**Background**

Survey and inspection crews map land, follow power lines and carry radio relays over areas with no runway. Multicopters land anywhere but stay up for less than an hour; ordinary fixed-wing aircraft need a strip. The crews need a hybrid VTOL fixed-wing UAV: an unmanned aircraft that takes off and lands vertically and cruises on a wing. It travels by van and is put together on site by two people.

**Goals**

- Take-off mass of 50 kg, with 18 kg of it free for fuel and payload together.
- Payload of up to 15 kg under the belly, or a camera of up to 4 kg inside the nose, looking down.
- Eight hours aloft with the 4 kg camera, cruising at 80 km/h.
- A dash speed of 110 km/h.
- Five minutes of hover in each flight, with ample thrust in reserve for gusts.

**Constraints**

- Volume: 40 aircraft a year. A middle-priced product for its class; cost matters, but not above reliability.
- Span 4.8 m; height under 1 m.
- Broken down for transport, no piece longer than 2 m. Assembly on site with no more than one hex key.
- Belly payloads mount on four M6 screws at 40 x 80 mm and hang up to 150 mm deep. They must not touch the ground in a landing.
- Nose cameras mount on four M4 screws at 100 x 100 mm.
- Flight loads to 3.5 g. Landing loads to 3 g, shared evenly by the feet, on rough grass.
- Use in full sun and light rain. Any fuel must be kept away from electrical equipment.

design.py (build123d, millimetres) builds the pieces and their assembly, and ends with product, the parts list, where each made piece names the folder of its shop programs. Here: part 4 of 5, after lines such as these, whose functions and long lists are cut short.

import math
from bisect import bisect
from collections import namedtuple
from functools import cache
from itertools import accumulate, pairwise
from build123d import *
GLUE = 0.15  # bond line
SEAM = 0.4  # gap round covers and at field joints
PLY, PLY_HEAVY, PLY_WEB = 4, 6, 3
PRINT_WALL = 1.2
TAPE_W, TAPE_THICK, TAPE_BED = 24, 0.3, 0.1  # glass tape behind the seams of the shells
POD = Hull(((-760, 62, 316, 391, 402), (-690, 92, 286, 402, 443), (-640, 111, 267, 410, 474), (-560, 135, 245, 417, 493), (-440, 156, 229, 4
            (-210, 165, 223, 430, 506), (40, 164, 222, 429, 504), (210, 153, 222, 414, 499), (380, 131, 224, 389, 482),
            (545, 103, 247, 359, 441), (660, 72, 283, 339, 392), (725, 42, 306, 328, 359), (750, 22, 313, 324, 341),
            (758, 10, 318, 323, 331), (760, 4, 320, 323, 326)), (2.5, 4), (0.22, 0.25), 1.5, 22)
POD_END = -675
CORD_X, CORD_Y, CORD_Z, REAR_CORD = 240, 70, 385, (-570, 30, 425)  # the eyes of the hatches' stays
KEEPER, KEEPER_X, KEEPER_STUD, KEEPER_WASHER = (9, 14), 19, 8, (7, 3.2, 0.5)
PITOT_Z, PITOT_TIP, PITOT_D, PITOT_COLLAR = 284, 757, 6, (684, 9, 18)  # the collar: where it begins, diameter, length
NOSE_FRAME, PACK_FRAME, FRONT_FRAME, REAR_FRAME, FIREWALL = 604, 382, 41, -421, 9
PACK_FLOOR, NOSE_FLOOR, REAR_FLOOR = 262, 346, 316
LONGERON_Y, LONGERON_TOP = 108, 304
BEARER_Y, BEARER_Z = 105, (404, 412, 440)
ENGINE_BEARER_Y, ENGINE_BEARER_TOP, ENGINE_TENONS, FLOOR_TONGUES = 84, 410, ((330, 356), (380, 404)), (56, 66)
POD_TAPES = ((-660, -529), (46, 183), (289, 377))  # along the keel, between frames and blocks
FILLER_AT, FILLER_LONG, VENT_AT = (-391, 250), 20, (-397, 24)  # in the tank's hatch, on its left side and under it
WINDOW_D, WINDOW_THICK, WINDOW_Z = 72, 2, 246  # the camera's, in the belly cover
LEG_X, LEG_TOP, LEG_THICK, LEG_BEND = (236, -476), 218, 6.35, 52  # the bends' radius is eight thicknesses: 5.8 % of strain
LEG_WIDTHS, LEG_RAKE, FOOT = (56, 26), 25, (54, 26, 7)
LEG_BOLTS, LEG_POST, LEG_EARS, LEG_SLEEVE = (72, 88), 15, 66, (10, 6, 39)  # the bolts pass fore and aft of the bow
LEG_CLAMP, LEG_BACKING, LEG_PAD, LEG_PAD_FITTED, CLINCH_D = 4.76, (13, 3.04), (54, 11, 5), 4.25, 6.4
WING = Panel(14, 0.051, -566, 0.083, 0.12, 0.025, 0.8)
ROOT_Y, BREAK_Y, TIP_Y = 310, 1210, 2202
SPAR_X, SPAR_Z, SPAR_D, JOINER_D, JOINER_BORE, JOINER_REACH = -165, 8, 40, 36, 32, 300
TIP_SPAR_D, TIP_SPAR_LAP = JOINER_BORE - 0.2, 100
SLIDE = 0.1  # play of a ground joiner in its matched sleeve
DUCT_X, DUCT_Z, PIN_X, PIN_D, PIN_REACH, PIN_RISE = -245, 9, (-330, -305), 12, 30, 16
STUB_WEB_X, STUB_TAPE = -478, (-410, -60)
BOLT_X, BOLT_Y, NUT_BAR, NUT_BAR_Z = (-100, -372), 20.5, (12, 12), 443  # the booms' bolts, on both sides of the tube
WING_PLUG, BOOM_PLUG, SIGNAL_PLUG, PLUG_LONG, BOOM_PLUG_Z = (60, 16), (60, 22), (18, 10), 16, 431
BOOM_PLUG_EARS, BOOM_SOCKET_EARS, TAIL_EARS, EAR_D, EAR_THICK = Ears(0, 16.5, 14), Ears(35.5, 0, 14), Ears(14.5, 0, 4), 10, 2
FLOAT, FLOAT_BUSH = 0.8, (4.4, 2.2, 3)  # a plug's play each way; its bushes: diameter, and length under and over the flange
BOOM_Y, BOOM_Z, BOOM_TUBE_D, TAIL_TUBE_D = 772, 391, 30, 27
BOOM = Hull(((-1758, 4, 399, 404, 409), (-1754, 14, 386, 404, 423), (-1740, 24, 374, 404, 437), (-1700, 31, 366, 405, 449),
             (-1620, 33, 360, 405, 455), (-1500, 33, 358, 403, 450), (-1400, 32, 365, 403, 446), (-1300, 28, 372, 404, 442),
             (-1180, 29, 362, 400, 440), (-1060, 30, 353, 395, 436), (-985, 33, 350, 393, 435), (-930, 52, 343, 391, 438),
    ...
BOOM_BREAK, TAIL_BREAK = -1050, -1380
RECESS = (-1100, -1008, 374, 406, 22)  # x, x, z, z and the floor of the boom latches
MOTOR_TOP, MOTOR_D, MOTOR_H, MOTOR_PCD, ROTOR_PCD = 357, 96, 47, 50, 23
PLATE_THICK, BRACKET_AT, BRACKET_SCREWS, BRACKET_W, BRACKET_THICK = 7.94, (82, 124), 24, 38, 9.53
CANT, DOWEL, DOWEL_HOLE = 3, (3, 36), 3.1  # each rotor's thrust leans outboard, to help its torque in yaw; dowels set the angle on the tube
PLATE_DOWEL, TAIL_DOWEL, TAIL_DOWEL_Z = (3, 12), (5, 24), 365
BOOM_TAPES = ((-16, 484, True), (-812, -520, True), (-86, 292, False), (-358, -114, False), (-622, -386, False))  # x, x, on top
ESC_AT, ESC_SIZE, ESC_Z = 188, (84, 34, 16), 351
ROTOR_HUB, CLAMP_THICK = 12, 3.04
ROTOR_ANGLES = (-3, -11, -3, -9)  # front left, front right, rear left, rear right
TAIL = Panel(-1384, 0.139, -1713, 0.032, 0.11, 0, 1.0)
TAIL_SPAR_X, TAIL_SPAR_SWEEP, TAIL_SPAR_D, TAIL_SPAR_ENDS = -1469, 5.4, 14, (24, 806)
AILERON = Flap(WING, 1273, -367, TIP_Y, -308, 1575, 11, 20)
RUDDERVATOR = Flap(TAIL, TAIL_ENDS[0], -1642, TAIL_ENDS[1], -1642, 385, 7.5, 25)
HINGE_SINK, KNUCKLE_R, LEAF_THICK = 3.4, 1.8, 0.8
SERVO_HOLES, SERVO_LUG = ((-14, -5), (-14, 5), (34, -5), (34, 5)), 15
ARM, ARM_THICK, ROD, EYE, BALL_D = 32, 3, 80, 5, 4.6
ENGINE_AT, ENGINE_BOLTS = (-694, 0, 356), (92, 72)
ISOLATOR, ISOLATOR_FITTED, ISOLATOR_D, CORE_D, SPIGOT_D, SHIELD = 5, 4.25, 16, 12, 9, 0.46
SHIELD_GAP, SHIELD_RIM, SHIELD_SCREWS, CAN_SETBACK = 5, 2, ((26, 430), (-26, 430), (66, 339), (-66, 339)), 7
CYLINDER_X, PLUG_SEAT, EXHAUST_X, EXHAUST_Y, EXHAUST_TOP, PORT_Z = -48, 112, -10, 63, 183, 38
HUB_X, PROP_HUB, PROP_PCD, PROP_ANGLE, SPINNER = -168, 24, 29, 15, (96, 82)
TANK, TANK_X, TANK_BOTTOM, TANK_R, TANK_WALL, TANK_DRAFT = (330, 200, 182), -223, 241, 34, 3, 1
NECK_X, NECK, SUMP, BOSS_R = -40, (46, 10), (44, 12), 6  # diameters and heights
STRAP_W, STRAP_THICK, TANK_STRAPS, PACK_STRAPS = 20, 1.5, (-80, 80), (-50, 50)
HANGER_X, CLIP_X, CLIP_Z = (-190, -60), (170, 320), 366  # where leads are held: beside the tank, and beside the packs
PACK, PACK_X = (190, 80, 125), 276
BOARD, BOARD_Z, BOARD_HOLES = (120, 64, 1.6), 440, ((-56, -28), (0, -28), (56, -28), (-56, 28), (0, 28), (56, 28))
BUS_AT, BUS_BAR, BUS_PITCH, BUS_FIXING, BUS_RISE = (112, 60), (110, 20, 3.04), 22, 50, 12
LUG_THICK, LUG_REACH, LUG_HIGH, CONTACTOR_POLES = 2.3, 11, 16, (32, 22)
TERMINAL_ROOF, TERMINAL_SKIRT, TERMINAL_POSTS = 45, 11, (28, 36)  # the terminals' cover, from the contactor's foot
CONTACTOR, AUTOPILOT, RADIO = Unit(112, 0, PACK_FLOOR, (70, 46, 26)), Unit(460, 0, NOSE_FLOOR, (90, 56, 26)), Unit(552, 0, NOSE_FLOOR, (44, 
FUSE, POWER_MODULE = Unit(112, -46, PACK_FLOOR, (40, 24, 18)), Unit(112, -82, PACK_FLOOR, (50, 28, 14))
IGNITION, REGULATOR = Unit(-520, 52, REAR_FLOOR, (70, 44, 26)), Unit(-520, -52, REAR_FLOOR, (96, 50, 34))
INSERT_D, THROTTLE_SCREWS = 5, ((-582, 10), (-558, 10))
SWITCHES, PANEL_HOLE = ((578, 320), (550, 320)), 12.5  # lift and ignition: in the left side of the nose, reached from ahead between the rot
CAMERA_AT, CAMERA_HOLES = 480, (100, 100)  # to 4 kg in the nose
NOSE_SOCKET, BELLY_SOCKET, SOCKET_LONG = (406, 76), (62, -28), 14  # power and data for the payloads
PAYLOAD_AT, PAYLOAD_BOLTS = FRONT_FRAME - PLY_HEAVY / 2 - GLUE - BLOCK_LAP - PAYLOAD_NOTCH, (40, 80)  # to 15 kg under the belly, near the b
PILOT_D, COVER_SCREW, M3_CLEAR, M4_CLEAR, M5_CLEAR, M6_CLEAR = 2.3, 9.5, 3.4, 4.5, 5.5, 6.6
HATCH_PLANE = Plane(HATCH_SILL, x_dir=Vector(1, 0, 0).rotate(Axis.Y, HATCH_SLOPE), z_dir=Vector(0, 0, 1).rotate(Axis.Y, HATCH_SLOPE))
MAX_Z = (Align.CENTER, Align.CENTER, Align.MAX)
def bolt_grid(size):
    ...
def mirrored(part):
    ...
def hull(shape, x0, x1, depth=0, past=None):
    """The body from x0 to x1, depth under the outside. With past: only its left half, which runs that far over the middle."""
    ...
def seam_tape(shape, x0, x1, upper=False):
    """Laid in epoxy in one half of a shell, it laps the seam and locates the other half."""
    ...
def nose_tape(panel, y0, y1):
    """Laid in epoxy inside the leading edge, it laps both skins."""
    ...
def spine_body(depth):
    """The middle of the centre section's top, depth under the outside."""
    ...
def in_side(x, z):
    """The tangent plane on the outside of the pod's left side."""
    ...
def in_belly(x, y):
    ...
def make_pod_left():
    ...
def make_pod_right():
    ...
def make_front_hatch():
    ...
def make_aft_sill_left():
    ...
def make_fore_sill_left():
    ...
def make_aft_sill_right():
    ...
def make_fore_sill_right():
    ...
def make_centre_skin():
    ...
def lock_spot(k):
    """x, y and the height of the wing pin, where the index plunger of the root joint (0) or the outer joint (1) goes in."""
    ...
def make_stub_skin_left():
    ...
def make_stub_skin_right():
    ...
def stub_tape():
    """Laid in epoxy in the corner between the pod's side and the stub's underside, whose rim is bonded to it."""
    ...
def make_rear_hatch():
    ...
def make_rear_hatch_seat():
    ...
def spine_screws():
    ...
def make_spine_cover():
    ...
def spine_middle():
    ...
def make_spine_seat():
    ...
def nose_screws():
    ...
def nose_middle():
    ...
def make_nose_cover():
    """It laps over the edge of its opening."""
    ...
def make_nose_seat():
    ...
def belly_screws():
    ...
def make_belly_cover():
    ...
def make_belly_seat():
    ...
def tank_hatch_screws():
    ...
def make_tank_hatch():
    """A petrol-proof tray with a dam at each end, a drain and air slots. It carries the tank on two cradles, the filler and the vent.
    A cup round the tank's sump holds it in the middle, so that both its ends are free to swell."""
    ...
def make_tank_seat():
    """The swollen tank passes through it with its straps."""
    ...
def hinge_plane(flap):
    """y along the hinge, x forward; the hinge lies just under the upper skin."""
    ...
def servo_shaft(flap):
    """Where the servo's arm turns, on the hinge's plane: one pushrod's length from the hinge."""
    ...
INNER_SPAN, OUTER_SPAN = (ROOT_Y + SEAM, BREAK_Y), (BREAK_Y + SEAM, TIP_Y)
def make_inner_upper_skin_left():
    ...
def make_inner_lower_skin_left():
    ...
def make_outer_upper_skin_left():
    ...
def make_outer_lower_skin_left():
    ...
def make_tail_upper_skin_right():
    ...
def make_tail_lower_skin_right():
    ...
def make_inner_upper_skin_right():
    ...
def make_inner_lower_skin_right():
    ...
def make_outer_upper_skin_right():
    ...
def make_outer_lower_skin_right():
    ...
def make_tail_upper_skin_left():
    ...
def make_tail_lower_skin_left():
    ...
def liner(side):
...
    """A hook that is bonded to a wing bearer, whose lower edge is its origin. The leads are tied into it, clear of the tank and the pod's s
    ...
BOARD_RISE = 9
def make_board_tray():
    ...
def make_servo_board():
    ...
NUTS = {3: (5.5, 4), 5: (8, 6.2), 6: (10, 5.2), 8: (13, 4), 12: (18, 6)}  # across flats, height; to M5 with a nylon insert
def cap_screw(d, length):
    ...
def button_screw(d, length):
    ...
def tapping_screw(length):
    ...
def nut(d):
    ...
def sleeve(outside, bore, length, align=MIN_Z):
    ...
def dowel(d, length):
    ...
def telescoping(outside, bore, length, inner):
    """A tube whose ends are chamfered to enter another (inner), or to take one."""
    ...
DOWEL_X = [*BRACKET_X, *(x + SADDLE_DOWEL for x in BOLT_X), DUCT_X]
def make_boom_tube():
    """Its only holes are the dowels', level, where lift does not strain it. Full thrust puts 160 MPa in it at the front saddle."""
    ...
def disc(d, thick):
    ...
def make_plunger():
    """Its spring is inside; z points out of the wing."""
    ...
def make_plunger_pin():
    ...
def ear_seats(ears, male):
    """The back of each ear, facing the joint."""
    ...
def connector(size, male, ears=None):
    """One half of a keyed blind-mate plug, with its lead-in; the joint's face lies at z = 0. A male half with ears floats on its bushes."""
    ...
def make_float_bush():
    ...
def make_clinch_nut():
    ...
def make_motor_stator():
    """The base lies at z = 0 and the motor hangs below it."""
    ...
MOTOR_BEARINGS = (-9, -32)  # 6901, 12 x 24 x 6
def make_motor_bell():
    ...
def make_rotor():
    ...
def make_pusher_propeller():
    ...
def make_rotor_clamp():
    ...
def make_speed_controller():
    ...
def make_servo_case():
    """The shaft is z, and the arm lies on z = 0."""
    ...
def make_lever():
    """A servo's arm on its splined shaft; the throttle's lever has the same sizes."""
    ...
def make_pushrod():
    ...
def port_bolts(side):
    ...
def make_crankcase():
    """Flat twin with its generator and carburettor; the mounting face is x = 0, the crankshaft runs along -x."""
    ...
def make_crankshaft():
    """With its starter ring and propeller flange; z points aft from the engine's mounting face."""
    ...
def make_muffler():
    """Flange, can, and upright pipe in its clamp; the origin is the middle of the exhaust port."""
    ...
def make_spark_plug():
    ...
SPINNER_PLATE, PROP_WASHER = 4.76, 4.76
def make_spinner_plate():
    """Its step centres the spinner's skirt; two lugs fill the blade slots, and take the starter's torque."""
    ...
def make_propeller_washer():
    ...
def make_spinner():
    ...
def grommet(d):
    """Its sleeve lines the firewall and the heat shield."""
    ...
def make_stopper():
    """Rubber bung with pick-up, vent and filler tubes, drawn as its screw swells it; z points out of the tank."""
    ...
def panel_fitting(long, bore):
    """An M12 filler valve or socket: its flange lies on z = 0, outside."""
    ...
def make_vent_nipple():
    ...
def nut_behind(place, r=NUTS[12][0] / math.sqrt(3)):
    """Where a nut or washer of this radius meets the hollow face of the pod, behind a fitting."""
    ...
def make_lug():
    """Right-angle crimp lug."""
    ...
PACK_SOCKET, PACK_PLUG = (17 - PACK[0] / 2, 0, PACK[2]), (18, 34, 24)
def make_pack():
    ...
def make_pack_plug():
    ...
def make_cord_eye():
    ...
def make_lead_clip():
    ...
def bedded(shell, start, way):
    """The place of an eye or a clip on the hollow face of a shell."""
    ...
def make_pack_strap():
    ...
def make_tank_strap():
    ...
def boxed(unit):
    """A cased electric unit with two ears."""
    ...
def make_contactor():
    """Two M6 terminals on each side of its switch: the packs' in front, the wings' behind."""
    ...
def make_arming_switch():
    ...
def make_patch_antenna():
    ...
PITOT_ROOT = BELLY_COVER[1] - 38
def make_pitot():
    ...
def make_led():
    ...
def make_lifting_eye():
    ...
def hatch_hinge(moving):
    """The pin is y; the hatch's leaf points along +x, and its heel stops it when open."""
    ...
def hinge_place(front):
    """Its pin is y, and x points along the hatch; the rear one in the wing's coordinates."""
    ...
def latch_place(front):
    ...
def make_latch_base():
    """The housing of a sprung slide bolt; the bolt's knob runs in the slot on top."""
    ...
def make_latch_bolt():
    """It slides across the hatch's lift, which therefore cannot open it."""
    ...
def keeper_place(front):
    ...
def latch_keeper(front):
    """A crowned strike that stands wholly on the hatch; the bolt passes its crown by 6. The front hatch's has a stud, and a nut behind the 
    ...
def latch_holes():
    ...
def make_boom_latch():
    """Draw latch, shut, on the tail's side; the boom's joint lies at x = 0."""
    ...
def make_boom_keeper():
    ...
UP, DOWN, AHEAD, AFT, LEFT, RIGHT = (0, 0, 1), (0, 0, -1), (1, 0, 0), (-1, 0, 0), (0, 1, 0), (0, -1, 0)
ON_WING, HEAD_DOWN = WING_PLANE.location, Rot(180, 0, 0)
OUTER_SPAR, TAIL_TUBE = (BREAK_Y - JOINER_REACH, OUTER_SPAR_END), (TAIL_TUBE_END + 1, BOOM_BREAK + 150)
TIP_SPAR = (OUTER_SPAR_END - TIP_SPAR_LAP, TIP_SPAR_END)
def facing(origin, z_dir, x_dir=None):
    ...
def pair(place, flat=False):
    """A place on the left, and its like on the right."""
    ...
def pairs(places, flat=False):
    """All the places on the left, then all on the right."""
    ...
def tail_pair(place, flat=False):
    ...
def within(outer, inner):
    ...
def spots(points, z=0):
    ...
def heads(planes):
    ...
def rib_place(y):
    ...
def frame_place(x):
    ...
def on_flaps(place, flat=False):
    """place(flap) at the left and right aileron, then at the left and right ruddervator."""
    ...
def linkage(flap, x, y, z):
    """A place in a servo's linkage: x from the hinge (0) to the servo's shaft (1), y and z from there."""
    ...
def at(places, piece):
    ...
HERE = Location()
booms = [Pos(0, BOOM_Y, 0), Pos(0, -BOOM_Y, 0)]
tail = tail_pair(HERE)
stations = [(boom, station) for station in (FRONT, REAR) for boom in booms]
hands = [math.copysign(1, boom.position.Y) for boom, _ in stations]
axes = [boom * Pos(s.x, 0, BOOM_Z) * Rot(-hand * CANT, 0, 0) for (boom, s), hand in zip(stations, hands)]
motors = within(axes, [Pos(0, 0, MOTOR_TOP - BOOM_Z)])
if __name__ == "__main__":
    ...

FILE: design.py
    brackets = [axis * Pos(s.way * d, 0, 0) * Rot(0, 0, 90 - 90 * hand) * frame_place(0) for axis, (_, s), hand in zip(axes, stations, hands) for d in BRACKET_AT]
    boom_bolts = within(booms, spots([(x, side * BOLT_Y) for x in BOLT_X for side in (1, -1)], BOLT_SEAT))
    boom_plugs = within(booms, [facing((DUCT_X, 0, BOOM_PLUG_Z), DOWN, AHEAD)])
    mounts = [motor * Rot(0, 0, 90 - 90 * s.way) for motor, (_, s) in zip(motors, stations)]
    rotors = [motor * Pos(0, 0, -MOTOR_H - ROTOR_HUB / 2) * Rot(0, 0, angle) for motor, angle in zip(motors, ROTOR_ANGLES)]
    controllers = [boom * Pos(s.x + s.way * ESC_AT, 0, ESC_Z) for boom, s in stations]
    boom_latches = within(booms, [facing((BOOM_BREAK, side * RECESS[4], BOOM_Z), (0, side, 0), AHEAD) for side in (1, -1)])
    tail_plugs = within(booms, [facing((BOOM_BREAK, 0, TAIL_PLUG_Z), AFT, LEFT)])
    boom_socket_ears, boom_plug_ears = within(boom_plugs, ear_seats(BOOM_SOCKET_EARS, False)), within(boom_plugs, ear_seats(BOOM_PLUG_EARS, True))
    tail_socket_ears, tail_plug_ears = (within(tail_plugs, ear_seats(TAIL_EARS, male)) for male in (False, True))
    root_plugs, outer_plugs = (pair(ON_WING * facing((DUCT_X, y, DUCT_Z), LEFT, AHEAD)) for y in (ROOT_Y, BREAK_Y))
    locks = pairs([ON_WING * Pos(lock_spot(k)) for k in (0, 1)])
    plungers = within(locks, [Pos(0, 0, -SOCKET_FLOOR) * HEAD_DOWN])

    engine = Pos(ENGINE_AT)
    crank = facing(ENGINE_AT, AFT, RIGHT) * Rot(0, 0, PROP_ANGLE)
    pusher = crank * Pos(0, 0, SPINNER_PLATE - HUB_X)
    engine_feet = [facing((POD_END, y, ENGINE_AT[2] + z), AHEAD) for y, z in bolt_grid(ENGINE_BOLTS)]
    shield_posts = [facing((POD_END, y, z), AFT) for y, z in SHIELD_SCREWS]
    tank = Pos(TANK_X, 0, TANK_BOTTOM + TANK[2] / 2)
    stopper = tank * facing((NECK_X, 0, TANK[2] / 2 + NECK[1]), UP, AFT)
    packs = pair(Pos(PACK_X, PACK_STRAP_Y - PACK[1] / 2, PACK_FLOOR))
    throttle_servo = Pos(THROTTLE_SERVO)
    shaft_out, arm_down, arm_up = facing((0, 0, 0), LEFT, AHEAD), facing((0, 0, 0), LEFT, DOWN), facing((0, 0, 0), LEFT, UP)
    servos = [*on_flaps(lambda flap: linkage(flap, 1, 0, 0) * shaft_out), throttle_servo * shaft_out]
    arms = [*on_flaps(lambda flap: linkage(flap, 1, 0, 0) * arm_down), throttle_servo * arm_up]
    throttle = Pos(THROTTLE) * arm_up
    horn_eyes = on_flaps(lambda flap: linkage(flap, 0, 0, -ARM) * shaft_out)
    arm_eyes = within([*arms, throttle], [Pos(ARM, 0, 0)])
    pushrods = [*on_flaps(lambda flap: linkage(flap, 0, ARM_THICK + EYE / 2, -ARM) * facing((0, 0, 0), LEFT, (servo_shaft(flap).X, 0, servo_shaft(flap).Z))),
                Pos(THROTTLE + Vector(0, ARM_THICK + EYE / 2, ARM)) * shaft_out]
    hinges = on_flaps(lambda flap: hinge_plane(flap).location * Pos(0, hinge_length(flap) / 2, 0))
    flaps = on_flaps(lambda flap: flap_plane(flap).location)
    horns = on_flaps(lambda flap: linkage(flap, 0, ARM_THICK / 2, 0))
    hatch_hinges = [hinge_place(True).location, ON_WING * hinge_place(False).location]
    latches = pair(latch_place(True).location) + pair(ON_WING * latch_place(False).location)
    keepers = pair(keeper_place(True).location) + pair(ON_WING * keeper_place(False).location)
    keeper_washers = pair(nut_behind(keeper_place(True), KEEPER_WASHER[0] / 2))
    lining = hull(POD, CLIP_X[0] - 40, CLIP_X[1] + 40, POD.wall)
    clips = pairs([bedded(lining, (x, 100, CLIP_Z), LEFT) for x in CLIP_X])
    hangers = [Pos(x, side * (BEARER_Y + PLY_HEAVY / 2 + GLUE), BEARER_Z[0]) * Rot(0, 0, 90 - 90 * side) for side in (1, -1) for x in HANGER_X]
    cord_eyes = [*pair(bedded(lining, (CORD_X, CORD_Y, 440), UP)), *pair(bedded(lining, (CORD_X, 100, CORD_Z), LEFT)),
                 ON_WING * bedded(spine_body(POD.wall), (*REAR_CORD[:2], 40), UP), facing((POD_END + FIREWALL + 0.1, *REAR_CORD[1:]), AHEAD, LEFT)]

    legs = [Pos(LEG_X[0], 0, 0), Pos(LEG_X[1], 0, 0) * Rot(0, 0, 180)]
    leg_posts, leg_ridges = within(legs, spots(bolt_grid(LEG_BOLTS), LEG_POSTS)), within(legs, spots([(0, side * LEG_BOLTS[1] / 2) for side in (1, -1)], LEG_POSTS))
    foot_bolts = within(legs, pair(Pos(LEG_RAKE, 0, 0) * FOOT_BOLT.location))
    unit_ears = [Pos(x, y, unit.floor) for unit in UNITS for x, y in ears(unit)]
    bus = Pos(BUS.x, BUS.y, BUS.floor + BUS_RISE)
    contactor = Pos(CONTACTOR[:3])
    lugs = within([contactor], lug_places())
    board_tray = facing((FRONT_FRAME + PLY_HEAVY / 2 + 0.1, 0, BOARD_Z), AHEAD, LEFT)
    board = board_tray * Pos(0, 0, BOARD_RISE)
    antennas = [place * Pos(0, 0, 0.1 - 14) for place in (nose_middle().location, ON_WING * spine_middle().location)]
    eyes = [ON_WING * place.location for place in hoist_places()]
    lamps = pair(ON_WING * LAMP.location)
    switches, filler, belly_socket = [in_side(*place) for place in SWITCHES], in_side(*FILLER_AT), in_belly(*BELLY_SOCKET)
    sockets = [Pos(*NOSE_SOCKET, NOSE_FLOOR - PLY) * HEAD_DOWN, belly_socket.location]
    vent = in_belly(*VENT_AT).offset(0.12).location
    inner_tape, outer_tape, corner_tape = nose_tape(WING, *INNER_SPAN), nose_tape(WING, OUTER_SPAN[0], OUTER_CORE.y1), stub_tape()

    assembly = Compound(children=[
        HERE * make_pod_left(),  # Pod left-1
        HERE * make_pod_right(),  # Pod right-1
        HERE * seam_tape(POD, *POD_TAPES[0]),  # Rear keel tape-1
        HERE * seam_tape(POD, *POD_TAPES[1]),  # Bus keel tape-1
        HERE * seam_tape(POD, *POD_TAPES[2]),  # Pack keel tape-1
        HATCH_PLANE.location * make_front_hatch(),  # Front hatch-1
        HERE * make_aft_sill_left(),  # Aft sill left-1
        HERE * make_aft_sill_right(),  # Aft sill right-1
        HERE * make_fore_sill_left(),  # Fore sill left-1
        HERE * make_fore_sill_right(),  # Fore sill right-1
        *at(cord_eyes, make_cord_eye()),  # Cord eye
        *at(clips, make_lead_clip()),  # Lead clip
        *at(hangers, make_lead_hanger()),  # Lead hanger
        HERE * make_nose_cover(),  # Nose cover-1
        HERE * make_nose_seat(),  # Nose seat-1
        HERE * make_belly_cover(),  # Belly cover-1
        HERE * make_belly_seat(),  # Belly seat-1
        HERE * make_tank_hatch(),  # Tank hatch-1
        HERE * make_tank_seat(),  # Tank seat-1
        Pos(CAMERA_AT, 0, WINDOW_Z) * disc(WINDOW_D, WINDOW_THICK),  # Camera window-1
        frame_place(NOSE_FRAME) * make_nose_frame(),  # Nose frame-1
        frame_place(PACK_FRAME) * make_pack_frame(),  # Pack frame-1
        frame_place(FRONT_FRAME) * make_front_frame(),  # Front frame-1
        frame_place(REAR_FRAME) * make_rear_frame(),  # Rear frame-1
        frame_place(FIREWALL_X) * make_firewall(),  # Firewall-1
        Pos(0, 0, NOSE_FLOOR - PLY / 2) * make_nose_floor(),  # Nose floor-1
        Pos(0, 0, PACK_FLOOR - PLY / 2) * make_pack_floor(),  # Pack floor-1
        *at(pair(Pos(0, 0, LONGERON_TOP - PLY / 2), True), make_longeron()),  # Longeron
        Pos(0, 0, REAR_FLOOR - PLY / 2) * make_rear_floor(),  # Rear floor-1
        *at(pair(rib_place(BEARER_Y), True), make_wing_bearer()),  # Wing bearer
        *at(pair(rib_place(ENGINE_BEARER_Y), True), make_engine_bearer()),  # Engine bearer
        HERE * make_front_leg_block(),  # Front leg block-1
        HERE * make_rear_leg_block(),  # Rear leg block-1
        HERE * make_payload_block(),  # Payload block-1
        *at([Pos(PAYLOAD_AT, 0, 0) * spot * HEAD_DOWN for spot in spots(bolt_grid(PAYLOAD_BOLTS), PAYLOAD_PAD[2])], sleeve(7, 6, 12, MAX_Z)),  # Payload insert
        *at(within(legs, [Pos(0, 0, LEG_TOP)]), make_leg_bow()),  # Leg bow
        *at(within(legs, [Pos(LEG_RAKE, FOOT_Y, 0), Pos(LEG_RAKE, -FOOT_Y, 0) * Rot(0, 0, 180)]), make_foot()),  # Foot
        *at(leg_posts, make_leg_sleeve()),  # Leg sleeve
        *at(within(legs, [Pos(side * LEG_BOLTS[0] / 2, 0, BACKING_Z + LEG_BACKING[1] / 2) * Rot(0, 0, 90) for side in (1, -1)]), make_leg_backing()),  # Leg backing
        *at(within(leg_posts, [Pos(0, 0, LEG_SLEEVE[2] + LEG_BACKING[1])]), make_clinch_nut()),  # Leg nut
        *at(within(leg_ridges, [Pos(0, 0, LEG_PAD[2] / 2)]), make_leg_pad()),  # Leg pad
        *at(within(leg_ridges, [Pos(0, 0, -LEG_CLAMP / 2)]), make_leg_clamp()),  # Leg clamp
        *at(within(leg_posts, [Pos(0, 0, -LEG_CLAMP) * HEAD_DOWN]), button_screw(5, 50)),  # Leg bolt
        *at(within(foot_bolts, [Pos(0, 0, LEG_THICK + FOOT_WALL)]), button_screw(5, 20)),  # Foot screw
        *at(within(foot_bolts, [Pos(0, 0, -FOOT_WALL) * HEAD_DOWN]), nut(5)),  # Foot nut
        *at(heads(nose_screws()), tapping_screw(COVER_SCREW)),  # Nose screw
        *at(heads(belly_screws()), tapping_screw(COVER_SCREW)),  # Belly screw
        *at(heads(tank_hatch_screws()), tapping_screw(COVER_SCREW)),  # Tank hatch screw

        ON_WING * make_centre_skin(),  # Centre skin-1
        ON_WING * make_stub_skin_left(),  # Stub skin left-1
        ON_WING * make_stub_skin_right(),  # Stub skin right-1
        ON_WING * corner_tape,  # Stub tape left-1
        ON_WING * mirrored(corner_tape),  # Stub tape right-1
        *at(pair(ON_WING * frame_place(STUB_WEB_X), True), make_stub_web()),  # Stub web
        ON_WING * make_rear_hatch(),  # Rear hatch-1
        ON_WING * make_rear_hatch_seat(),  # Rear hatch seat-1
        ON_WING * make_spine_cover(),  # Spine cover-1
        ON_WING * make_spine_seat(),  # Spine seat-1
        ON_WING * make_hoist_beam(),  # Hoist beam-1
        ON_WING * facing((SPAR_X, -ROOT_Y - JOINER_REACH, SPAR_Z), LEFT) * telescoping(JOINER_D, JOINER_BORE, 2 * (ROOT_Y + JOINER_REACH), True),  # Centre joiner-1
        *at(pair(ON_WING * rib_place(CENTRE_RIB_Y), True), make_centre_rib()),  # Centre rib
        *at(within([ON_WING], heads(spine_screws())), tapping_screw(COVER_SCREW)),  # Spine screw
        *at(eyes, make_lifting_eye()),  # Lifting eye
        *at(within(eyes, [Pos(0, 0, -2)]), sleeve(7, 6, 12, MAX_Z)),  # Hoist insert
        *at(hatch_hinges, hatch_hinge(False)),  # Hatch hinge
        *at(hatch_hinges, hatch_hinge(True)),  # Hatch hinge leaf
        *at(latches, make_latch_base()),  # Latch base
        *at(latches, make_latch_bolt()),  # Latch bolt
        *at(keepers[:2], latch_keeper(True)),  # Front keeper
        *at(keeper_washers, sleeve(*KEEPER_WASHER)),  # Keeper washer
        *at(within(keeper_washers, [Pos(0, 0, KEEPER_WASHER[2])]), nut(3)),  # Keeper nut
        *at(keepers[2:], latch_keeper(False)),  # Rear keeper

        ON_WING * make_inner_upper_skin_left(),  # Inner upper skin left-1
        ON_WING * make_inner_upper_skin_right(),  # Inner upper skin right-1
        ON_WING * make_inner_lower_skin_left(),  # Inner lower skin left-1
        ON_WING * make_inner_lower_skin_right(),  # Inner lower skin right-1
        ON_WING * inner_tape,  # Inner nose tape left-1
        ON_WING * mirrored(inner_tape),  # Inner nose tape right-1
        ON_WING * liner(1),  # Upper liner left-1
        ON_WING * mirrored(liner(1)),  # Upper liner right-1
        ON_WING * liner(-1),  # Lower liner left-1
        ON_WING * mirrored(liner(-1)),  # Lower liner right-1
        *at(pair(ON_WING * rear_web_plane().location * frame_place(0), True), make_rear_web()),  # Rear web
        ON_WING * make_root_upper_core_left(),  # Root upper core left-1
        ON_WING * make_root_upper_core_right(),  # Root upper core right-1
        ON_WING * make_root_lower_core_left(),  # Root lower core left-1
        ON_WING * make_root_lower_core_right(),  # Root lower core right-1
        ON_WING * make_middle_upper_core_left(),  # Middle upper core left-1
        ON_WING * make_middle_upper_core_right(),  # Middle upper core right-1
        ON_WING * make_middle_lower_core_left(),  # Middle lower core left-1
        ON_WING * make_middle_lower_core_right(),  # Middle lower core right-1
        *at(pair(ON_WING * rib_place(ROOT_RIB_Y), True), make_root_rib()),  # Root rib
        *at(pair(ON_WING * rib_place(BOOM_RIB_Y[0]), True), make_inner_boom_rib()),  # Inner boom rib
        *at(pair(ON_WING * rib_place(BOOM_RIB_Y[1]), True), make_outer_boom_rib()),  # Outer boom rib
        *at(pair(ON_WING * rib_place(BREAK_RIB_Y), True), make_break_rib()),  # Break rib
        *at(pair(ON_WING * facing((SPAR_X, INNER_SPAN[0], SPAR_Z), LEFT)), telescoping(SPAR_D, JOINER_D + SLIDE, INNER_SPAN[1] - INNER_SPAN[0], False)),  # Inner spar
        *at(within(booms, spots([(x, 0) for x in BOLT_X], NUT_BAR_Z)), make_nut_bar()),  # Nut bar
        *at(within(booms, [Pos(DUCT_X, 0, BRIDGE_Z + PLY / 2)]), make_socket_bridge()),  # Socket bridge
        *at(boom_socket_ears, sleeve(INSERT_D, 3, PLY, MAX_Z)),  # Bridge insert
        *at(boom_plugs, connector(BOOM_PLUG, False, BOOM_SOCKET_EARS)),  # Boom socket
        *at(within(boom_socket_ears, [Pos(0, 0, EAR_THICK)]), cap_screw(3, 6)),  # Boom socket screw
        *at(locks[:2] + within(locks[2:], [Rot(0, 0, 180)]), make_pin_socket()),  # Pin socket
        *at(within(locks, [Pos(0, 0, NUT_FLOOR - SOCKET_FLOOR) * Rot(0, 0, 90)]), nut(8)),  # Plunger nut
        *at(pairs([ON_WING * Pos(lock_spot(k)) * facing((0, PIN_LOCK, 0), RIGHT, UP) for k in (0, 1)]), make_wing_pin()),  # Wing pin
        *at(plungers, make_plunger()),  # Plunger
        *at(plungers, make_plunger_pin()),  # Plunger pin
        *at(root_plugs, connector(WING_PLUG, False)),  # Wing socket
        *at(root_plugs, connector(WING_PLUG, True)),  # Wing plug
        *at(outer_plugs, connector(SIGNAL_PLUG, False)),  # Signal socket
        *at(outer_plugs, connector(SIGNAL_PLUG, True)),  # Signal plug

        ON_WING * make_outer_upper_skin_left(),  # Outer upper skin left-1
        ON_WING * make_outer_upper_skin_right(),  # Outer upper skin right-1
        ON_WING * make_outer_lower_skin_left(),  # Outer lower skin left-1
        ON_WING * make_outer_lower_skin_right(),  # Outer lower skin right-1
        ON_WING * outer_tape,  # Outer nose tape left-1
        ON_WING * mirrored(outer_tape),  # Outer nose tape right-1
        ON_WING * make_outer_upper_core_left(),  # Outer upper core left-1
        ON_WING * make_outer_upper_core_right(),  # Outer upper core right-1
        ON_WING * make_outer_lower_core_left(),  # Outer lower core left-1
        ON_WING * make_outer_lower_core_right(),  # Outer lower core right-1
        *at(pair(ON_WING * rib_place(OUTER_RIB_Y), True), make_outer_root_rib()),  # Outer root rib
        *at(pair(ON_WING * rib_place(CLOSING_RIB_Y), True), make_closing_rib()),  # Closing rib
        *at(pair(ON_WING * hinge_plane(AILERON).location * frame_place(KNUCKLE_R + PLY_WEB / 2), True), make_aileron_web()),  # Aileron web
        *at(pair(ON_WING * facing((SPAR_X, OUTER_SPAR[0], SPAR_Z), LEFT)), telescoping(JOINER_D, JOINER_BORE, OUTER_SPAR[1] - OUTER_SPAR[0], True)),  # Outer spar
        *at(pair(ON_WING * facing((SPAR_X, TIP_SPAR[0], SPAR_Z), LEFT)), sleeve(TIP_SPAR_D, TIP_SPAR_D - 1.8, TIP_SPAR[1] - TIP_SPAR[0])),  # Tip spar
        ON_WING * make_wing_tip_left(),  # Wing tip left-1
        ON_WING * make_wing_tip_right(),  # Wing tip right-1
        ON_WING * make_lens_left(),  # Lens left-1
        ON_WING * make_lens_right(),  # Lens right-1
        lamps[0] * make_led(),  # Red lamp-1
        lamps[1] * make_led(),  # Green lamp-1
        flaps[0] * make_aileron_left(),  # Aileron left-1
        flaps[1] * make_aileron_right(),  # Aileron right-1
        *at(hinges[:2], piano_hinge(AILERON, False)),  # Aileron hinge
        *at(hinges[:2], piano_hinge(AILERON, True)),  # Aileron hinge leaf
        *at(horns[:2], make_aileron_horn()),  # Aileron horn
        ON_WING * make_wing_servo_cover_left(),  # Wing servo cover left-1
        ON_WING * make_wing_servo_cover_right(),  # Wing servo cover right-1
        ON_WING * make_wing_servo_seat_left(),  # Wing servo seat left-1
        ON_WING * make_wing_servo_seat_right(),  # Wing servo seat right-1

        *at(booms, make_boom_half_left()),  # Boom half left
        *at(booms, make_boom_half_right()),  # Boom half right
        *at(booms, seam_tape(BOOM, *BOOM_TAPES[0])),  # Front ridge tape
        *at(booms, seam_tape(BOOM, *BOOM_TAPES[1])),  # Rear ridge tape
        *at(booms, seam_tape(BOOM, *BOOM_TAPES[2])),  # Front boom tape
        *at(booms, seam_tape(BOOM, *BOOM_TAPES[3])),  # Middle boom tape
        *at(booms, seam_tape(BOOM, *BOOM_TAPES[4])),  # Rear boom tape
        *at(within(booms, [facing((BOOM_BREAK, 0, BOOM_Z), AHEAD, UP)]), make_boom_tube()),  # Boom tube
        *at(booms, make_front_saddle()),  # Front saddle
        *at(booms, make_rear_saddle()),  # Rear saddle
        *at(within(boom_bolts, [Pos(0, 0, BOOM_WASHER)]), make_bolt_sleeve()),  # Bolt sleeve
        *at(within(boom_bolts, [HEAD_DOWN]), cap_screw(5, BOOM_BOLT)),  # Boom bolt
        *at(boom_bolts, sleeve(10, 5.3, BOOM_WASHER)),  # Boom washer
        *at(within(booms, [facing((x, -DOWEL[1] / 2, BOOM_Z), LEFT) for x in DOWEL_X]), dowel(*DOWEL)),  # Dowel
        *at(within(booms, [Pos(DUCT_X, 0, BOOM_Z)]), make_plug_cradle()),  # Plug cradle
        *at(boom_plugs, connector(BOOM_PLUG, True, BOOM_PLUG_EARS)),  # Boom plug
        *at(boom_plug_ears, make_float_bush()),  # Boom plug bush
        *at(within(boom_plug_ears, [Pos(0, 0, FLOAT_BUSH[2])]), tapping_screw(COVER_SCREW)),  # Boom plug screw
        *at(booms, make_boom_coupler()),  # Boom coupler
        *at(tail_plugs, connector(SIGNAL_PLUG, False, TAIL_EARS)),  # Tail socket
        *at(within(tail_socket_ears, [Pos(0, 0, EAR_THICK)]), tapping_screw(COVER_SCREW)),  # Tail socket screw
        *at(booms, make_front_cap()),  # Front cap
        *at(booms, make_rear_cap()),  # Rear cap
        *at(booms, make_front_cap_seat()),  # Front cap seat
        *at(booms, make_rear_cap_seat()),  # Rear cap seat
        *at(booms, make_front_tray()),  # Front tray
        *at(booms, make_rear_tray()),  # Rear tray
        *at(booms, make_front_tray_seat()),  # Front tray seat
        *at(booms, make_rear_tray_seat()),  # Rear tray seat
        *at([boom * head for boom, s in stations for head in heads(cap_screws(s))], tapping_screw(COVER_SCREW)),  # Cap screw
        *at([boom * head for boom, s in stations for head in heads(tray_screws(s))], tapping_screw(COVER_SCREW)),  # Tray screw
        *at(controllers, make_speed_controller()),  # Speed controller
        *at([boom * spot for boom, s in stations for spot in spots(esc_screws(s), ESC_Z + 2)], tapping_screw(COVER_SCREW)),  # Controller screw
        *at(within(mounts, [Pos(0, 0, PLATE_THICK / 2)]), make_motor_plate()),  # Motor plate
        *at(brackets, make_motor_bracket()),  # Motor bracket
        *at(within(mounts, spots([(x, 0) for x in BRACKET_AT], PLATE_THICK - PLATE_DOWEL[1] / 2)), dowel(*PLATE_DOWEL)),  # Plate dowel
        *at(within(mounts, [spot * HEAD_DOWN for spot in spots(bracket_holes())]), cap_screw(4, 16)),  # Bracket screw
        *at(within(motors, spots(bolt_circle(MOTOR_PCD), PLATE_THICK)), cap_screw(4, 16)),  # Motor screw
        *at(motors, make_motor_stator()),  # Motor stator
        *at(within(motors, [Pos(0, 0, z) for z in MOTOR_BEARINGS]), sleeve(24, 12, 6)),  # Motor bearing

        *at(within(rotors, [Pos(0, 0, MOTOR_H + ROTOR_HUB / 2)]), make_motor_bell()),  # Motor bell
        *at(rotors[::3], mirrored(make_rotor())),  # Clockwise rotor
        *at(rotors[1:3], make_rotor()),  # Anticlockwise rotor
        *at(within(rotors, [Pos(0, 0, -(ROTOR_HUB + CLAMP_THICK) / 2)]), make_rotor_clamp()),  # Rotor clamp
        *at(within(rotors, [spot * HEAD_DOWN for spot in spots(bolt_circle(ROTOR_PCD), -ROTOR_HUB / 2 - CLAMP_THICK)]), button_screw(4, 25)),  # Rotor screw

        *at(booms, make_tail_neck()),  # Tail neck
        *at(within(booms, [facing((TAIL_TUBE[0], 0, BOOM_Z), AHEAD)]), telescoping(TAIL_TUBE_D, TAIL_TUBE_D - 2, TAIL_TUBE[1] - TAIL_TUBE[0], True)),  # Tail tube
        *at(within(booms, [facing((BOOM_BREAK - SEAM - TAIL_DOWEL[1] / 2, 0, TAIL_DOWEL_Z), AHEAD)]), dowel(*TAIL_DOWEL)),  # Tail dowel
        *at(tail_plugs, connector(SIGNAL_PLUG, True, TAIL_EARS)),  # Tail plug
        *at(tail_plug_ears, make_float_bush()),  # Tail plug bush
        *at(within(tail_plug_ears, [Pos(0, 0, FLOAT_BUSH[2])]), tapping_screw(COVER_SCREW)),  # Tail plug screw
        *at(boom_latches, make_boom_latch()),  # Boom latch
        *at(boom_latches, make_boom_keeper()),  # Boom keeper
        *at(within(boom_latches, spots(latch_holes(), 1.2)), tapping_screw(COVER_SCREW)),  # Latch screw
        booms[0] * make_tail_root_left(),  # Tail root left-1
        booms[1] * make_tail_root_right(),  # Tail root right-1
        HERE * make_tail_apex(),  # Tail apex-1
        tail[0] * make_tail_upper_skin_left(),  # Tail upper skin left-1
        tail[1] * make_tail_upper_skin_right(),  # Tail upper skin right-1
        tail[0] * make_tail_lower_skin_left(),  # Tail lower skin left-1
        tail[1] * make_tail_lower_skin_right(),  # Tail lower skin right-1
        *at(tail_pair(HERE, True), nose_tape(TAIL, TAIL_CORE.y0, TAIL_CORE.y1)),  # Tail nose tape
        *at([tail[0], tail[1] * HEAD_DOWN], make_tail_core_left()),  # Tail core left
        *at([tail[1], tail[0] * HEAD_DOWN], make_tail_core_right()),  # Tail core right
        *at(tail_pair(TAIL_SPAR.location * Pos(0, 0, TAIL_SPAR_ENDS[0] + 1)), sleeve(TAIL_SPAR_D, TAIL_SPAR_D - 2, TAIL_SPAR_ENDS[1] - TAIL_SPAR_ENDS[0] - 2)),  # Tail spar
        *at(tail_pair(hinge_plane(RUDDERVATOR).location * frame_place(KNUCKLE_R + PLY_WEB / 2), True), make_tail_web()),  # Tail web
        flaps[2] * make_ruddervator_left(),  # Ruddervator left-1
        flaps[3] * make_ruddervator_right(),  # Ruddervator right-1
        *at(hinges[2:], piano_hinge(RUDDERVATOR, False)),  # Tail hinge
        *at(hinges[2:], piano_hinge(RUDDERVATOR, True)),  # Tail hinge leaf
        *at(horns[2:], make_tail_horn()),  # Tail horn
        tail[0] * make_tail_servo_cover_left(),  # Tail servo cover left-1
        tail[1] * make_tail_servo_cover_right(),  # Tail servo cover right-1
        tail[0] * make_tail_servo_seat_left(),  # Tail servo seat left-1
        tail[1] * make_tail_servo_seat_right(),  # Tail servo seat right-1

        *at(servos, make_servo_case()),  # Servo
        *at(arms, make_lever()),  # Servo arm
        *at(within(servos, spots(SERVO_HOLES, 2.5 - SERVO_LUG)), tapping_screw(COVER_SCREW)),  # Servo screw
        *at(pairs([ON_WING * head for head in heads(servo_cover_screws(AILERON))]), tapping_screw(COVER_SCREW)),  # Wing cover screw
        *at([tail_pair(head)[side] for side in (0, 1) for head in heads(servo_cover_screws(RUDDERVATOR))], tapping_screw(COVER_SCREW)),  # Tail cover screw
        *at(pushrods, make_pushrod()),  # Pushrod
        *at(within(arm_eyes + horn_eyes, [Pos(0, 0, ARM_THICK)]), sleeve(BALL_D, 3.1, EYE)),  # Rod end ball
        *at(within(arm_eyes, [Pos(0, 0, ARM_THICK + EYE)]), cap_screw(3, 8)),  # Arm screw
        *at(within(horn_eyes, [Pos(0, 0, ARM_THICK + EYE)]), cap_screw(3, 14)),  # Horn screw
        *at(within(horn_eyes, [HEAD_DOWN]), nut(3)),  # Horn nut

        engine * make_crankcase(),  # Crankcase-1
        crank * make_crankshaft(),  # Crankshaft-1
        throttle * make_lever(),  # Throttle lever-1
        throttle_servo * make_throttle_bracket(),  # Throttle bracket-1
        *at(spots(THROTTLE_SCREWS, REAR_FLOOR + THROTTLE_TAB), cap_screw(3, 8)),  # Throttle screw
        *at([engine * Pos(CYLINDER_X, side * EXHAUST_Y, PORT_Z) for side in (1, -1)], make_muffler()),  # Muffler
        *at([engine * spot for side in (1, -1) for spot in spots(port_bolts(side), PORT_Z + 5)], cap_screw(5, 16)),  # Muffler bolt
        *at(pair(engine * facing((CYLINDER_X, PLUG_SEAT, 0), LEFT)), make_spark_plug()),  # Spark plug
        frame_place(POD_END - SHIELD_GAP - SHIELD / 2) * make_heat_shield(),  # Heat shield-1
        *at(shield_posts, sleeve(6, 3.2, SHIELD_GAP)),  # Shield spacer
        *at(within(shield_posts, [Pos(0, 0, SHIELD_GAP + SHIELD)]), tapping_screw(13)),  # Shield screw
        *at(within(engine_feet, [Pos(0, 0, ENGINE_AT[0] - POD_END)]), make_engine_standoff()),  # Engine standoff
        *at(within(engine_feet, [Pos(0, 0, -ISOLATOR / 2), Pos(0, 0, FIREWALL + ISOLATOR / 2)]), make_isolator()),  # Isolator
        *at(engine_feet, sleeve(CORE_D, SPIGOT_D, FIREWALL)),  # Isolator core
        *at(within([frame_place(POD_END + FIREWALL)], spots(GROMMETS[8])), grommet(8)),  # Small grommet
        *at(within([frame_place(POD_END + FIREWALL)], spots(GROMMETS[14])), grommet(14)),  # Large grommet
        *at(within(engine_feet, [Pos(0, 0, FIREWALL + ISOLATOR_FITTED)]), sleeve(*ENGINE_WASHER)),  # Engine washer
        *at(within(engine_feet, [Pos(0, 0, FIREWALL + ISOLATOR_FITTED + ENGINE_WASHER[2])]), cap_screw(5, 45)),  # Engine bolt
        pusher * Pos(0, 0, -SPINNER_PLATE / 2) * make_spinner_plate(),  # Spinner plate-1
        pusher * Pos(0, 0, PROP_HUB / 2) * make_pusher_propeller(),  # Pusher propeller-1
        pusher * Pos(0, 0, PROP_HUB + PROP_WASHER / 2) * make_propeller_washer(),  # Propeller washer-1
        *at(within([pusher], spots(bolt_circle(PROP_PCD), PROP_HUB + PROP_WASHER)), cap_screw(5, 45)),  # Propeller bolt
        pusher * make_spinner(),  # Spinner-1
        pusher * Pos(0, 0, SPINNER[1] - 5) * cap_screw(5, 45),  # Spinner bolt-1
        tank * make_tank(),  # Tank-1
        stopper * make_stopper(),  # Tank stopper-1
        filler.location * panel_fitting(FILLER_LONG, 8),  # Filler valve-1
        nut_behind(filler) * nut(12),  # Filler nut-1
        vent * make_vent_nipple(),  # Vent nipple-1
        *at([Pos(TANK_X + dx, 0, TANK_BOTTOM) for dx in TANK_STRAPS], make_tank_strap()),  # Tank strap

        *at(packs, make_pack()),  # Lift pack
        *at(within(packs, [Pos(PACK_SOCKET)]), make_pack_plug()),  # Pack plug
        *at([Pos(PACK_X + dx, 0, PACK_FLOOR) for dx in PACK_STRAPS], make_pack_strap()),  # Pack strap
        contactor * make_contactor(),  # Contactor-1
        Pos(FUSE[:3]) * boxed(FUSE),  # Fuse holder-1
        Pos(POWER_MODULE[:3]) * boxed(POWER_MODULE),  # Power module-1
        Pos(AUTOPILOT[:3]) * boxed(AUTOPILOT),  # Autopilot-1
        Pos(RADIO[:3]) * boxed(RADIO),  # Radio-1
        Pos(IGNITION[:3]) * boxed(IGNITION),  # Ignition unit-1
        Pos(REGULATOR[:3]) * boxed(REGULATOR),  # Regulator-1
        Pos(BUS[:3]) * make_bus_holder(),  # Bus holder-1
        *at(within(unit_ears, [Pos(0, 0, 2)]), cap_screw(3, 6)),  # Unit screw
        *at(unit_ears + spots(THROTTLE_SCREWS, REAR_FLOOR), sleeve(INSERT_D, 3, PLY, MAX_Z)),  # Floor insert
        bus * Pos(0, 0, BUS_BAR[2] / 2) * make_bus_bar(),  # Bus bar-1
        *at([bus * Pos(side * BUS_FIXING, 0, BUS_BAR[2]) for side in (1, -1)], tapping_screw(COVER_SCREW)),  # Bus screw
        *at(within([bus], spots(bus_terminals(), -NUTS[6][1])), nut(6)),  # Terminal nut
        *at(lugs, make_lug()),  # Lug
        *at(within(lugs, [Pos(0, 0, LUG_THICK)]), button_screw(6, 12)),  # Terminal screw
        contactor * make_terminal_cover(),  # Terminal cover-1
        *at(within([contactor], spots(terminal_posts(), TERMINAL_ROOF + PRINT_WALL)), tapping_screw(COVER_SCREW)),  # Terminal cover screw
        board_tray * make_board_tray(),  # Board tray-1
        board * make_servo_board(),  # Servo board-1
        *at(within([board], spots(BOARD_HOLES, BOARD[2])), tapping_screw(COVER_SCREW)),  # Board screw
        switches[0].location * make_arming_switch(),  # Arming switch-1
        switches[1].location * make_arming_switch(),  # Ignition switch-1
        *at(map(nut_behind, switches), nut(12)),  # Switch nut
        *at(sockets, panel_fitting(SOCKET_LONG, 9)),  # Payload socket
        *at([Pos(*NOSE_SOCKET, NOSE_FLOOR), nut_behind(belly_socket)], nut(12)),  # Socket nut
        *at(antennas, make_patch_antenna()),  # Satellite antenna
        facing((PITOT_ROOT, 0, PITOT_Z), AHEAD) * make_pitot(),  # Pitot tube-1
        facing((PITOT_COLLAR[0], 0, PITOT_Z), AHEAD) * sleeve(PITOT_COLLAR[1], PITOT_D - 0.3, PITOT_COLLAR[2]),  # Pitot collar-1
    ])

    # ------------------------------------------------------------ pieces

    GREY, BLACK, ALLOY = "#a9b2bb paint", "black plastic", "aluminium"
    HANDS, SIDES = ("left", "right"), (0, 1)
    ROTORS = ("front left rotor", "front right rotor", "rear left rotor", "rear right rotor")
    SURFACES = ("left aileron", "right aileron", "left ruddervator", "right ruddervator", "throttle")
    LATCHES = ("front left latch", "front right latch", "rear left latch", "rear right latch")
    # Full throttle turns a rotor at 5250 rpm, for 220 N: 1.8 times the 50 kg at take-off
    MOTOR = "brushless outrunner motor 96 x 47, 160 rpm/V, 44.4 V, 95 A, 155 A peak"
    ENGINE = "petrol motor: air-cooled two-stroke twin engine 60 cc, 4.7 kW at 8600 rpm, with carburettor and 300 W generator"
    PUSHROD = "M3 turnbuckle pushrod with two rod ends, 80 between eyes"
    SERVO_NAME = "sealed metal-geared servo 40 x 20, 7.4 V, 3.5 N m, 3 A stall"
    SLIDE_BOLT, DRAW_LATCH = "sprung slide bolt 13 x 26, 16 of stroke", "draw latch with keeper 26 x 84"
    PLUNGER = "sprung index plunger M8 x 0.75 with a 4 mm pin and a locking patch"
    FLOATING_BOOM_PLUG = "keyed blind-mate plug on floating bushes, 4 x 120 A (160 A peak) and 6 x 5 A"
    FLOATING_TAIL_PLUG = "keyed blind-mate plug on floating bushes, 6 x 5 A"
    POD_TAPE_NAMES = ("Rear keel tape", "Bus keel tape", "Pack keel tape")
    BOOM_TAPE_NAMES = ("Front ridge tape", "Rear ridge tape", "Front boom tape", "Middle boom tape", "Rear boom tape")

    def handed(*names):
        return [f"{name} {hand}" for name in names for hand in HANDS]

    def made(material, finish, *names):
        return {name: {"folder": name.lower().replace(" ", "_"), "material": material, "finish": finish} for name in names}

    def standard(size, *names):
        return {name: {"bought": size} for name in names}

    def bought(what, finish, material, grams, **more):
        return {"bought": what, "finish": finish, "material": material, "grams": grams, **more}

    def carbon(what, grams):
        return bought(f"carbon fibre tube {what}", "#1c1c1e plastic", "carbon fibre", grams)

    def tape(start, end, *_):
        return bought(f"glass fibre tape in epoxy, {TAPE_W} wide, cut to {end - start:.0f}", "#c9d2b8 plastic", "glass fibre", round((end - start) / 100, 1), flexible=True)

    def thread(d, pitch, start, way, length, male=False):
        return {"male": male, "d": d, "pitch": pitch, "from": list(start), "to": list(Vector(start) + Vector(way) * length)}

    pieces = {
        **made("ASA", GREY, "Front hatch", "Centre skin",
               *handed("Pod", "Boom half", "Stub skin", "Inner upper skin", "Inner lower skin", "Outer upper skin", "Outer lower skin", "Tail upper skin", "Tail lower skin")),
        **made("PA12", GREY, "Rear hatch", "Nose cover", "Belly cover", "Tank hatch", "Spine cover", "Front cap", "Rear cap", "Front tray", "Rear tray", "Tail neck", "Tail apex", "Front leg block", "Rear leg block",
               "Payload block", "Aileron horn", "Tail horn", *handed("Wing tip", "Tail root", "Wing servo cover", "Tail servo cover")),
        **made("PA12", "dark grey plastic", "Nose seat", "Belly seat", "Tank seat", "Spine seat", "Rear hatch seat", "Front cap seat", "Rear cap seat", "Front tray seat", "Rear tray seat", "Front saddle", "Rear saddle",
               "Boom coupler", "Plug cradle", "Hoist beam", "Pin socket", "Throttle bracket", "Bus holder", "Terminal cover", "Lead hanger", "Board tray",
               *handed("Wing servo seat", "Tail servo seat", "Aft sill", "Fore sill")),
        **made("PA12", BLACK, "Foot"),
        **made("resin", "clear", *handed("Lens")),
        **made("plywood", "plywood", "Nose frame", "Pack frame", "Front frame", "Rear frame", "Nose floor", "Pack floor", "Rear floor", "Longeron", "Wing bearer", "Engine bearer",
               "Centre rib", "Root rib", "Inner boom rib", "Outer boom rib", "Socket bridge", "Break rib", "Outer root rib", "Stub web", "Rear web"),
        **made("foam", "#e6dfc8 plastic", *handed("Root upper core", "Root lower core", "Middle upper core", "Middle lower core", "Outer upper core", "Outer lower core", "Tail core")),
        **made("plywood", GREY, "Closing rib", "Aileron web", "Tail web"),
        **made("plywood", "black paint", "Firewall"),
        **made("cedar", GREY, *handed("Aileron", "Ruddervator")),
        **made("aluminium 7075-T6", "black paint", "Leg bow", "Leg clamp"),
        **made("aluminium 6061-T6", ALLOY, "Motor bracket", "Rotor clamp", "Spinner plate", "Propeller washer", "Bolt sleeve", "Leg sleeve"),
        **made("aluminium 5052-H32", ALLOY, "Heat shield", "Leg backing"),
        **made("aluminium 7075-T6", ALLOY, "Motor plate", "Wing pin", "Nut bar", "Engine standoff"),
        **made("silicone", "black rubber", "Isolator"),
        **made("rubber EPDM", "black rubber", "Leg pad"),
        **made("copper", "copper", "Bus bar"),
        **made("HDPE", "white plastic", "Tank"),
        **made("FR4", "green plastic", "Servo board"),

        # Screws in metal threads have a locking patch, which is not drawn
        **standard("TAPPING 2.9x9.5", "Nose screw", "Belly screw", "Spine screw", "Cap screw", "Tray screw", "Servo screw", "Wing cover screw", "Tail cover screw",
                   "Controller screw", "Latch screw", "Board screw", "Bus screw", "Tank hatch screw", "Terminal cover screw", "Boom plug screw", "Tail plug screw", "Tail socket screw"),
        **standard("TAPPING 2.9x13", "Shield screw"), **standard("ISO7089 M3", "Keeper washer"), **standard("ISO2338 3x12", "Plate dowel"), **standard("ISO2338 5x24", "Tail dowel"),
        **standard("ISO4762 M3x8", "Arm screw", "Throttle screw"), **standard("ISO4762 M3x14", "Horn screw"), **standard("ISO4762 M3x6", "Unit screw", "Boom socket screw"),
        **standard("ISO10511 M3", "Horn nut", "Keeper nut"),
        **standard("ISO4762 M4x16", "Motor screw", "Bracket screw"), **standard("ISO7380 M4x25", "Rotor screw"), **standard("ISO2338 3x36", "Dowel"),
        **standard("ISO4762 M5x16", "Muffler bolt"), **standard("ISO4762 M5x45", "Engine bolt", "Propeller bolt", "Spinner bolt"),
        **standard("ISO7380 M6x12", "Terminal screw"), **standard("ISO4032 M6", "Terminal nut"),
        **standard("ISO7380 M5x50", "Leg bolt"), **standard("CLINCH M5", "Leg nut"), **standard("ISO7380 M5x20", "Foot screw"), **standard("ISO7040 M5", "Foot nut"),
        **standard("ISO4762 M5x70", "Boom bolt"), **standard("ISO7089 M5", "Boom washer"), **standard("ISO4035 M12x1", "Switch nut", "Filler nut", "Socket nut"),
        **standard("ISO4035 M8x0.75", "Plunger nut"), **standard("INSERT M6x12", "Payload insert", "Hoist insert"),
        **dict.fromkeys(("Floor insert", "Bridge insert"), bought("knurled brass bush for plywood, M3 x 4, 5 across", "brass", "brass", 0.4, threads=[thread(3, 0.5, (0, 0, 0), DOWN, PLY)])),
        "Shield spacer": bought("spacer 6 x 3.2 x 5", "steel", "stainless steel", 0.8),
        "Red lamp": {"bought": "LED 5", "finish": "#ff3020 plastic"},
        "Green lamp": {"bought": "LED 5", "finish": "#20ff90 plastic"},

        "Centre joiner": carbon("36 x 32 x 1220", 404), "Inner spar": carbon("40 x 36.1 x 900", 325), "Outer spar": carbon("36 x 32 x 745", 247), "Tip spar": carbon("31.8 x 30 x 375", 51),
        "Boom tube": carbon("30 x 27.1 x 1525, cross-drilled", 307), "Tail tube": carbon("27 x 25 x 600", 76), "Tail spar": carbon("14 x 12 x 780", 49),
        **{name: tape(*ends) for name, ends in zip(POD_TAPE_NAMES + BOOM_TAPE_NAMES, POD_TAPES + BOOM_TAPES)}, "Tail nose tape": tape(TAIL_CORE.y0, TAIL_CORE.y1),
        **dict.fromkeys(handed("Inner nose tape"), tape(*INNER_SPAN)), **dict.fromkeys(handed("Outer nose tape"), tape(OUTER_SPAN[0], OUTER_CORE.y1)),
        **dict.fromkeys(handed("Stub tape"), tape(*STUB_TAPE)),
        **dict.fromkeys(handed("Upper liner", "Lower liner"), bought("carbon fibre cloth 200 g/m2 in epoxy, cut at 45 degrees to 496 x 460", "#1c1c1e plastic", "carbon fibre", 68, flexible=True)),
        "Motor stator": bought(MOTOR, "black paint", ALLOY, 430, threads=[thread(4, 0.7, (x, y, 0), DOWN, 9) for x, y in bolt_circle(MOTOR_PCD)]),
        "Motor bearing": bought(MOTOR, "steel", "steel", 10),
        "Motor bell": bought(MOTOR, "black paint", ALLOY, 250, threads=[thread(4, 0.7, (x, y, -MOTOR_H), UP, 13) for x, y in bolt_circle(ROTOR_PCD)]),
        "Clockwise rotor": bought("carbon propeller 29 x 11 inch, clockwise", "#1c1c1e plastic", "carbon fibre", 100),
        "Anticlockwise rotor": bought("carbon propeller 29 x 11 inch, anticlockwise", "#1c1c1e plastic", "carbon fibre", 100),
        "Speed controller": bought("sensorless brushless speed controller (ESC) 44.4 V 160 A with active brake", "black paint", ALLOY, 150),
        "Crankcase": bought(ENGINE, ALLOY, ALLOY, 1750, threads=[*(thread(5, 0.8, (0, y, z), AFT, 12) for y, z in bolt_grid(ENGINE_BOLTS)),
                                                                 *(thread(5, 0.8, (x, y, PORT_Z), DOWN, 13) for side in (1, -1) for x, y in port_bolts(side)),
                                                                 *(thread(10, 1, (CYLINDER_X, side * PLUG_SEAT, 0), (0, -side, 0), 10) for side in (1, -1))]),
        "Crankshaft": bought(ENGINE, ALLOY, "steel", 450, threads=[*(thread(5, 0.8, (x, y, -HUB_X), DOWN, 16) for x, y in bolt_circle(PROP_PCD)), thread(5, 0.8, (0, 0, 52 - HUB_X), DOWN, 18)]),
        "Throttle lever": bought(ENGINE, "steel", "steel", 8, threads=[thread(3, 0.5, (ARM, 0, 0), UP, ARM_THICK)]),
        "Muffler": bought("aluminium muffler with upright pipe for a 60 cc twin", ALLOY, ALLOY, 90),
        "Spark plug": bought("spark plug M10 x 1", "white plastic", "steel", 14, threads=[thread(10, 1, (0, 0, 0), DOWN, 9, True)]),
        "Pusher propeller": bought("laminated beech pusher propeller 22 x 10 inch", "#9a6a3c paint", "beech", 120),
        "Spinner": bought("aluminium spinner cone 96 mm with a 93 mm register", "chrome", ALLOY, 70),
        "Tank stopper": bought("petrol-proof expanding tank stopper with pick-up, vent and filler tubes and a 7.4 V level probe", "black rubber", "rubber NBR", 25),
        "Engine washer": bought("large washer ISO 7093 M5, 5.3 x 15 x 1.2", "zinc steel", "steel", 1.5),
        "Isolator core": bought("silicone tube 12 x 9, cut to 9", "black rubber", "silicone", 0.5),
        "Filler valve": bought("self-closing quick-fill petrol valve, M12 panel mount", "chrome", ALLOY, 14, threads=[thread(12, 1, (0, 0, 0), DOWN, FILLER_LONG, True)]),
        "Vent nipple": bought("flanged hose nipple 6 x 30", ALLOY, ALLOY, 2),
        "Payload socket": bought("sealed four-pole panel socket M12, 4 A", "chrome", "brass", 9, threads=[thread(12, 1, (0, 0, 0), DOWN, SOCKET_LONG, True)]),
        "Camera window": bought("acrylic window 72 x 2", "clear", "acrylic", 10),
        "Lug": bought("right-angle crimp lug 16 mm2, M6", "steel", "copper", 7),
        "Pack plug": bought("keyed anti-spark battery plug, 2 x 150 A, 320 A peak", "#d8b020 plastic", "PA6", 22),
        "Fuse holder": bought("twin blade fuse holder with 10 A and 2 A 58 V fuses", BLACK, "PA6", 18),
        "Cord eye": bought("bonded cord eye 40 x 10", BLACK, "PA6", 1.5),
        "Lead clip": bought("bonded cable clip 40 x 10 for a 14 mm bundle", BLACK, "PA6", 1.5),
        "Pitot collar": bought("rubber sleeve 9 x 5.7, cut to 18", "black rubber", "rubber EPDM", 1),
        "Small grommet": bought("sleeved cable grommet for an 8 mm hole, 16 long", "black rubber", "silicone", 0.7),
        "Large grommet": bought("sleeved cable grommet for a 14 mm hole, 16 long", "black rubber", "silicone", 1.4),
        "Tank strap": bought("hook-and-loop webbing strap 20 x 750", BLACK, "webbing", 16, flexible=True),
        "Pack strap": bought("hook-and-loop webbing strap 20 x 650", BLACK, "webbing", 14, flexible=True),
        "Servo": bought(SERVO_NAME, BLACK, ALLOY, 70),
        "Servo arm": bought(SERVO_NAME, ALLOY, ALLOY, 5, threads=[thread(3, 0.5, (ARM, 0, 0), UP, ARM_THICK)]),
        "Pushrod": bought(PUSHROD, "steel", "steel", 6), "Rod end ball": bought(PUSHROD, "brass", "brass", 0.5),
        "Aileron hinge": bought("piano hinge 22 x 900", GREY, ALLOY, 36), "Aileron hinge leaf": bought("piano hinge 22 x 900", GREY, ALLOY, 24),
        "Tail hinge": bought("piano hinge 15 x 630", GREY, ALLOY, 21), "Tail hinge leaf": bought("piano hinge 15 x 630", GREY, ALLOY, 13),
        "Hatch hinge": bought("butt hinge 48 x 22 with stop", "chrome", "stainless steel", 7), "Hatch hinge leaf": bought("butt hinge 48 x 22 with stop", "chrome", "stainless steel", 6),
        "Latch base": bought(SLIDE_BOLT, "black paint", "stainless steel", 4), "Latch bolt": bought(SLIDE_BOLT, "chrome", "stainless steel", 5),
        "Front keeper": bought("crowned strike 9 x 14 with an M3 x 8 stud", "chrome", "stainless steel", 3, threads=[thread(3, 0.5, (0, 0, 0), DOWN, KEEPER_STUD, True)]),
        "Rear keeper": bought("crowned strike 9 x 14", "chrome", "stainless steel", 2.5),
        "Boom latch": bought(DRAW_LATCH, "chrome", "stainless steel", 17), "Boom keeper": bought(DRAW_LATCH, "chrome", "stainless steel", 7),
        "Plunger": bought(PLUNGER, "steel", "stainless steel", 5, threads=[thread(*PLUNGER_THREAD[:2], (0, 0, 0), DOWN, PLUNGER_THREAD[2], True)]),
        "Plunger pin": bought(PLUNGER, BLACK, "stainless steel", 4),
        "Lifting eye": bought("pad eye with M6 stud", "chrome", "stainless steel", 8, threads=[thread(6, 1, (0, 0, 0), DOWN, 13, True)]),
        "Wing socket": bought("keyed blind-mate socket, 4 x 120 A (160 A peak) and 10 x 5 A", BLACK, "PA6", 32),
        "Wing plug": bought("keyed blind-mate plug, 4 x 120 A (160 A peak) and 10 x 5 A", BLACK, "PA6", 32),
        "Boom socket": bought("keyed blind-mate socket with two ears, 4 x 120 A (160 A peak) and 6 x 5 A", BLACK, "PA6", 32),
        "Boom plug": bought(FLOATING_BOOM_PLUG, BLACK, "PA6", 32), "Boom plug bush": bought(FLOATING_BOOM_PLUG, "steel", "stainless steel", 0.4),
        "Tail socket": bought("keyed blind-mate socket with two ears, 6 x 5 A", BLACK, "PA6", 4),
        "Tail plug": bought(FLOATING_TAIL_PLUG, BLACK, "PA6", 4), "Tail plug bush": bought(FLOATING_TAIL_PLUG, "steel", "stainless steel", 0.4),
        "Signal socket": bought("keyed blind-mate socket, 6 x 5 A", BLACK, "PA6", 4),
        "Signal plug": bought("keyed blind-mate plug, 6 x 5 A", BLACK, "PA6", 4),
        "Lift pack": bought("lithium polymer battery pack 12S 44.4 V 16 Ah 25C with protection, fuse and thermistor", "#20407a plastic", "PVC", 3750),
        "Contactor": bought("solid-state contactor 60 V 400 A, 700 A peak, with pre-charge and current sensor, 5 V input", "dark grey plastic", ALLOY, 140,
                            threads=[thread(6, 1, (x, y, CONTACTOR.size[2]), DOWN, 12) for x, y in bolt_grid(CONTACTOR_POLES)]),
        "Power module": bought("power monitor module 60 V with 5 V 3 A output and inputs for a current sensor and two thermistors", "dark grey plastic", "PA6", 24),
        "Autopilot": bought("autopilot flight controller 5 V 3 W with two supply inputs, two GNSS receivers, inertial sensors, compass, barometer and airspeed sensor", "#c8641e paint", ALLOY, 150),
        "Radio": bought("telemetry and control radio module 5 V 3 W with antenna", "dark grey paint", ALLOY, 60),
        "Ignition unit": bought("twin capacitor-discharge ignition module 7.4 V 1 A with tacho output", ALLOY, ALLOY, 150),
        "Regulator": bought("generator rectifier and regulator module 300 W, 44.4 V backup input, 7.4 V 25 A output", "black paint", ALLOY, 220),
        **{name: bought("latching stop and arming push switch M12, 24 V 3 A", colour, "PA6", 14, threads=[thread(12, 1, (0, 0, 0), DOWN, 22, True)])
           for name, colour in (("Arming switch", "#c0281e plastic"), ("Ignition switch", "#d8b020 plastic"))},
        "Satellite antenna": bought("active GNSS patch antenna 25 x 25, 3.3 V", "#d8cfb8 plastic", "ceramic", 15),
        "Pitot tube": bought("pitot-static tube 6 x 123", "chrome", ALLOY, 8),
    }

    def one(name, k=0):
        """The k-th copy of a piece; of a handed piece, the left (0) or the right (1)."""
        return f"{name}-{k + 1}" if name in pieces else f"{name} {HANDS[k]}-1"
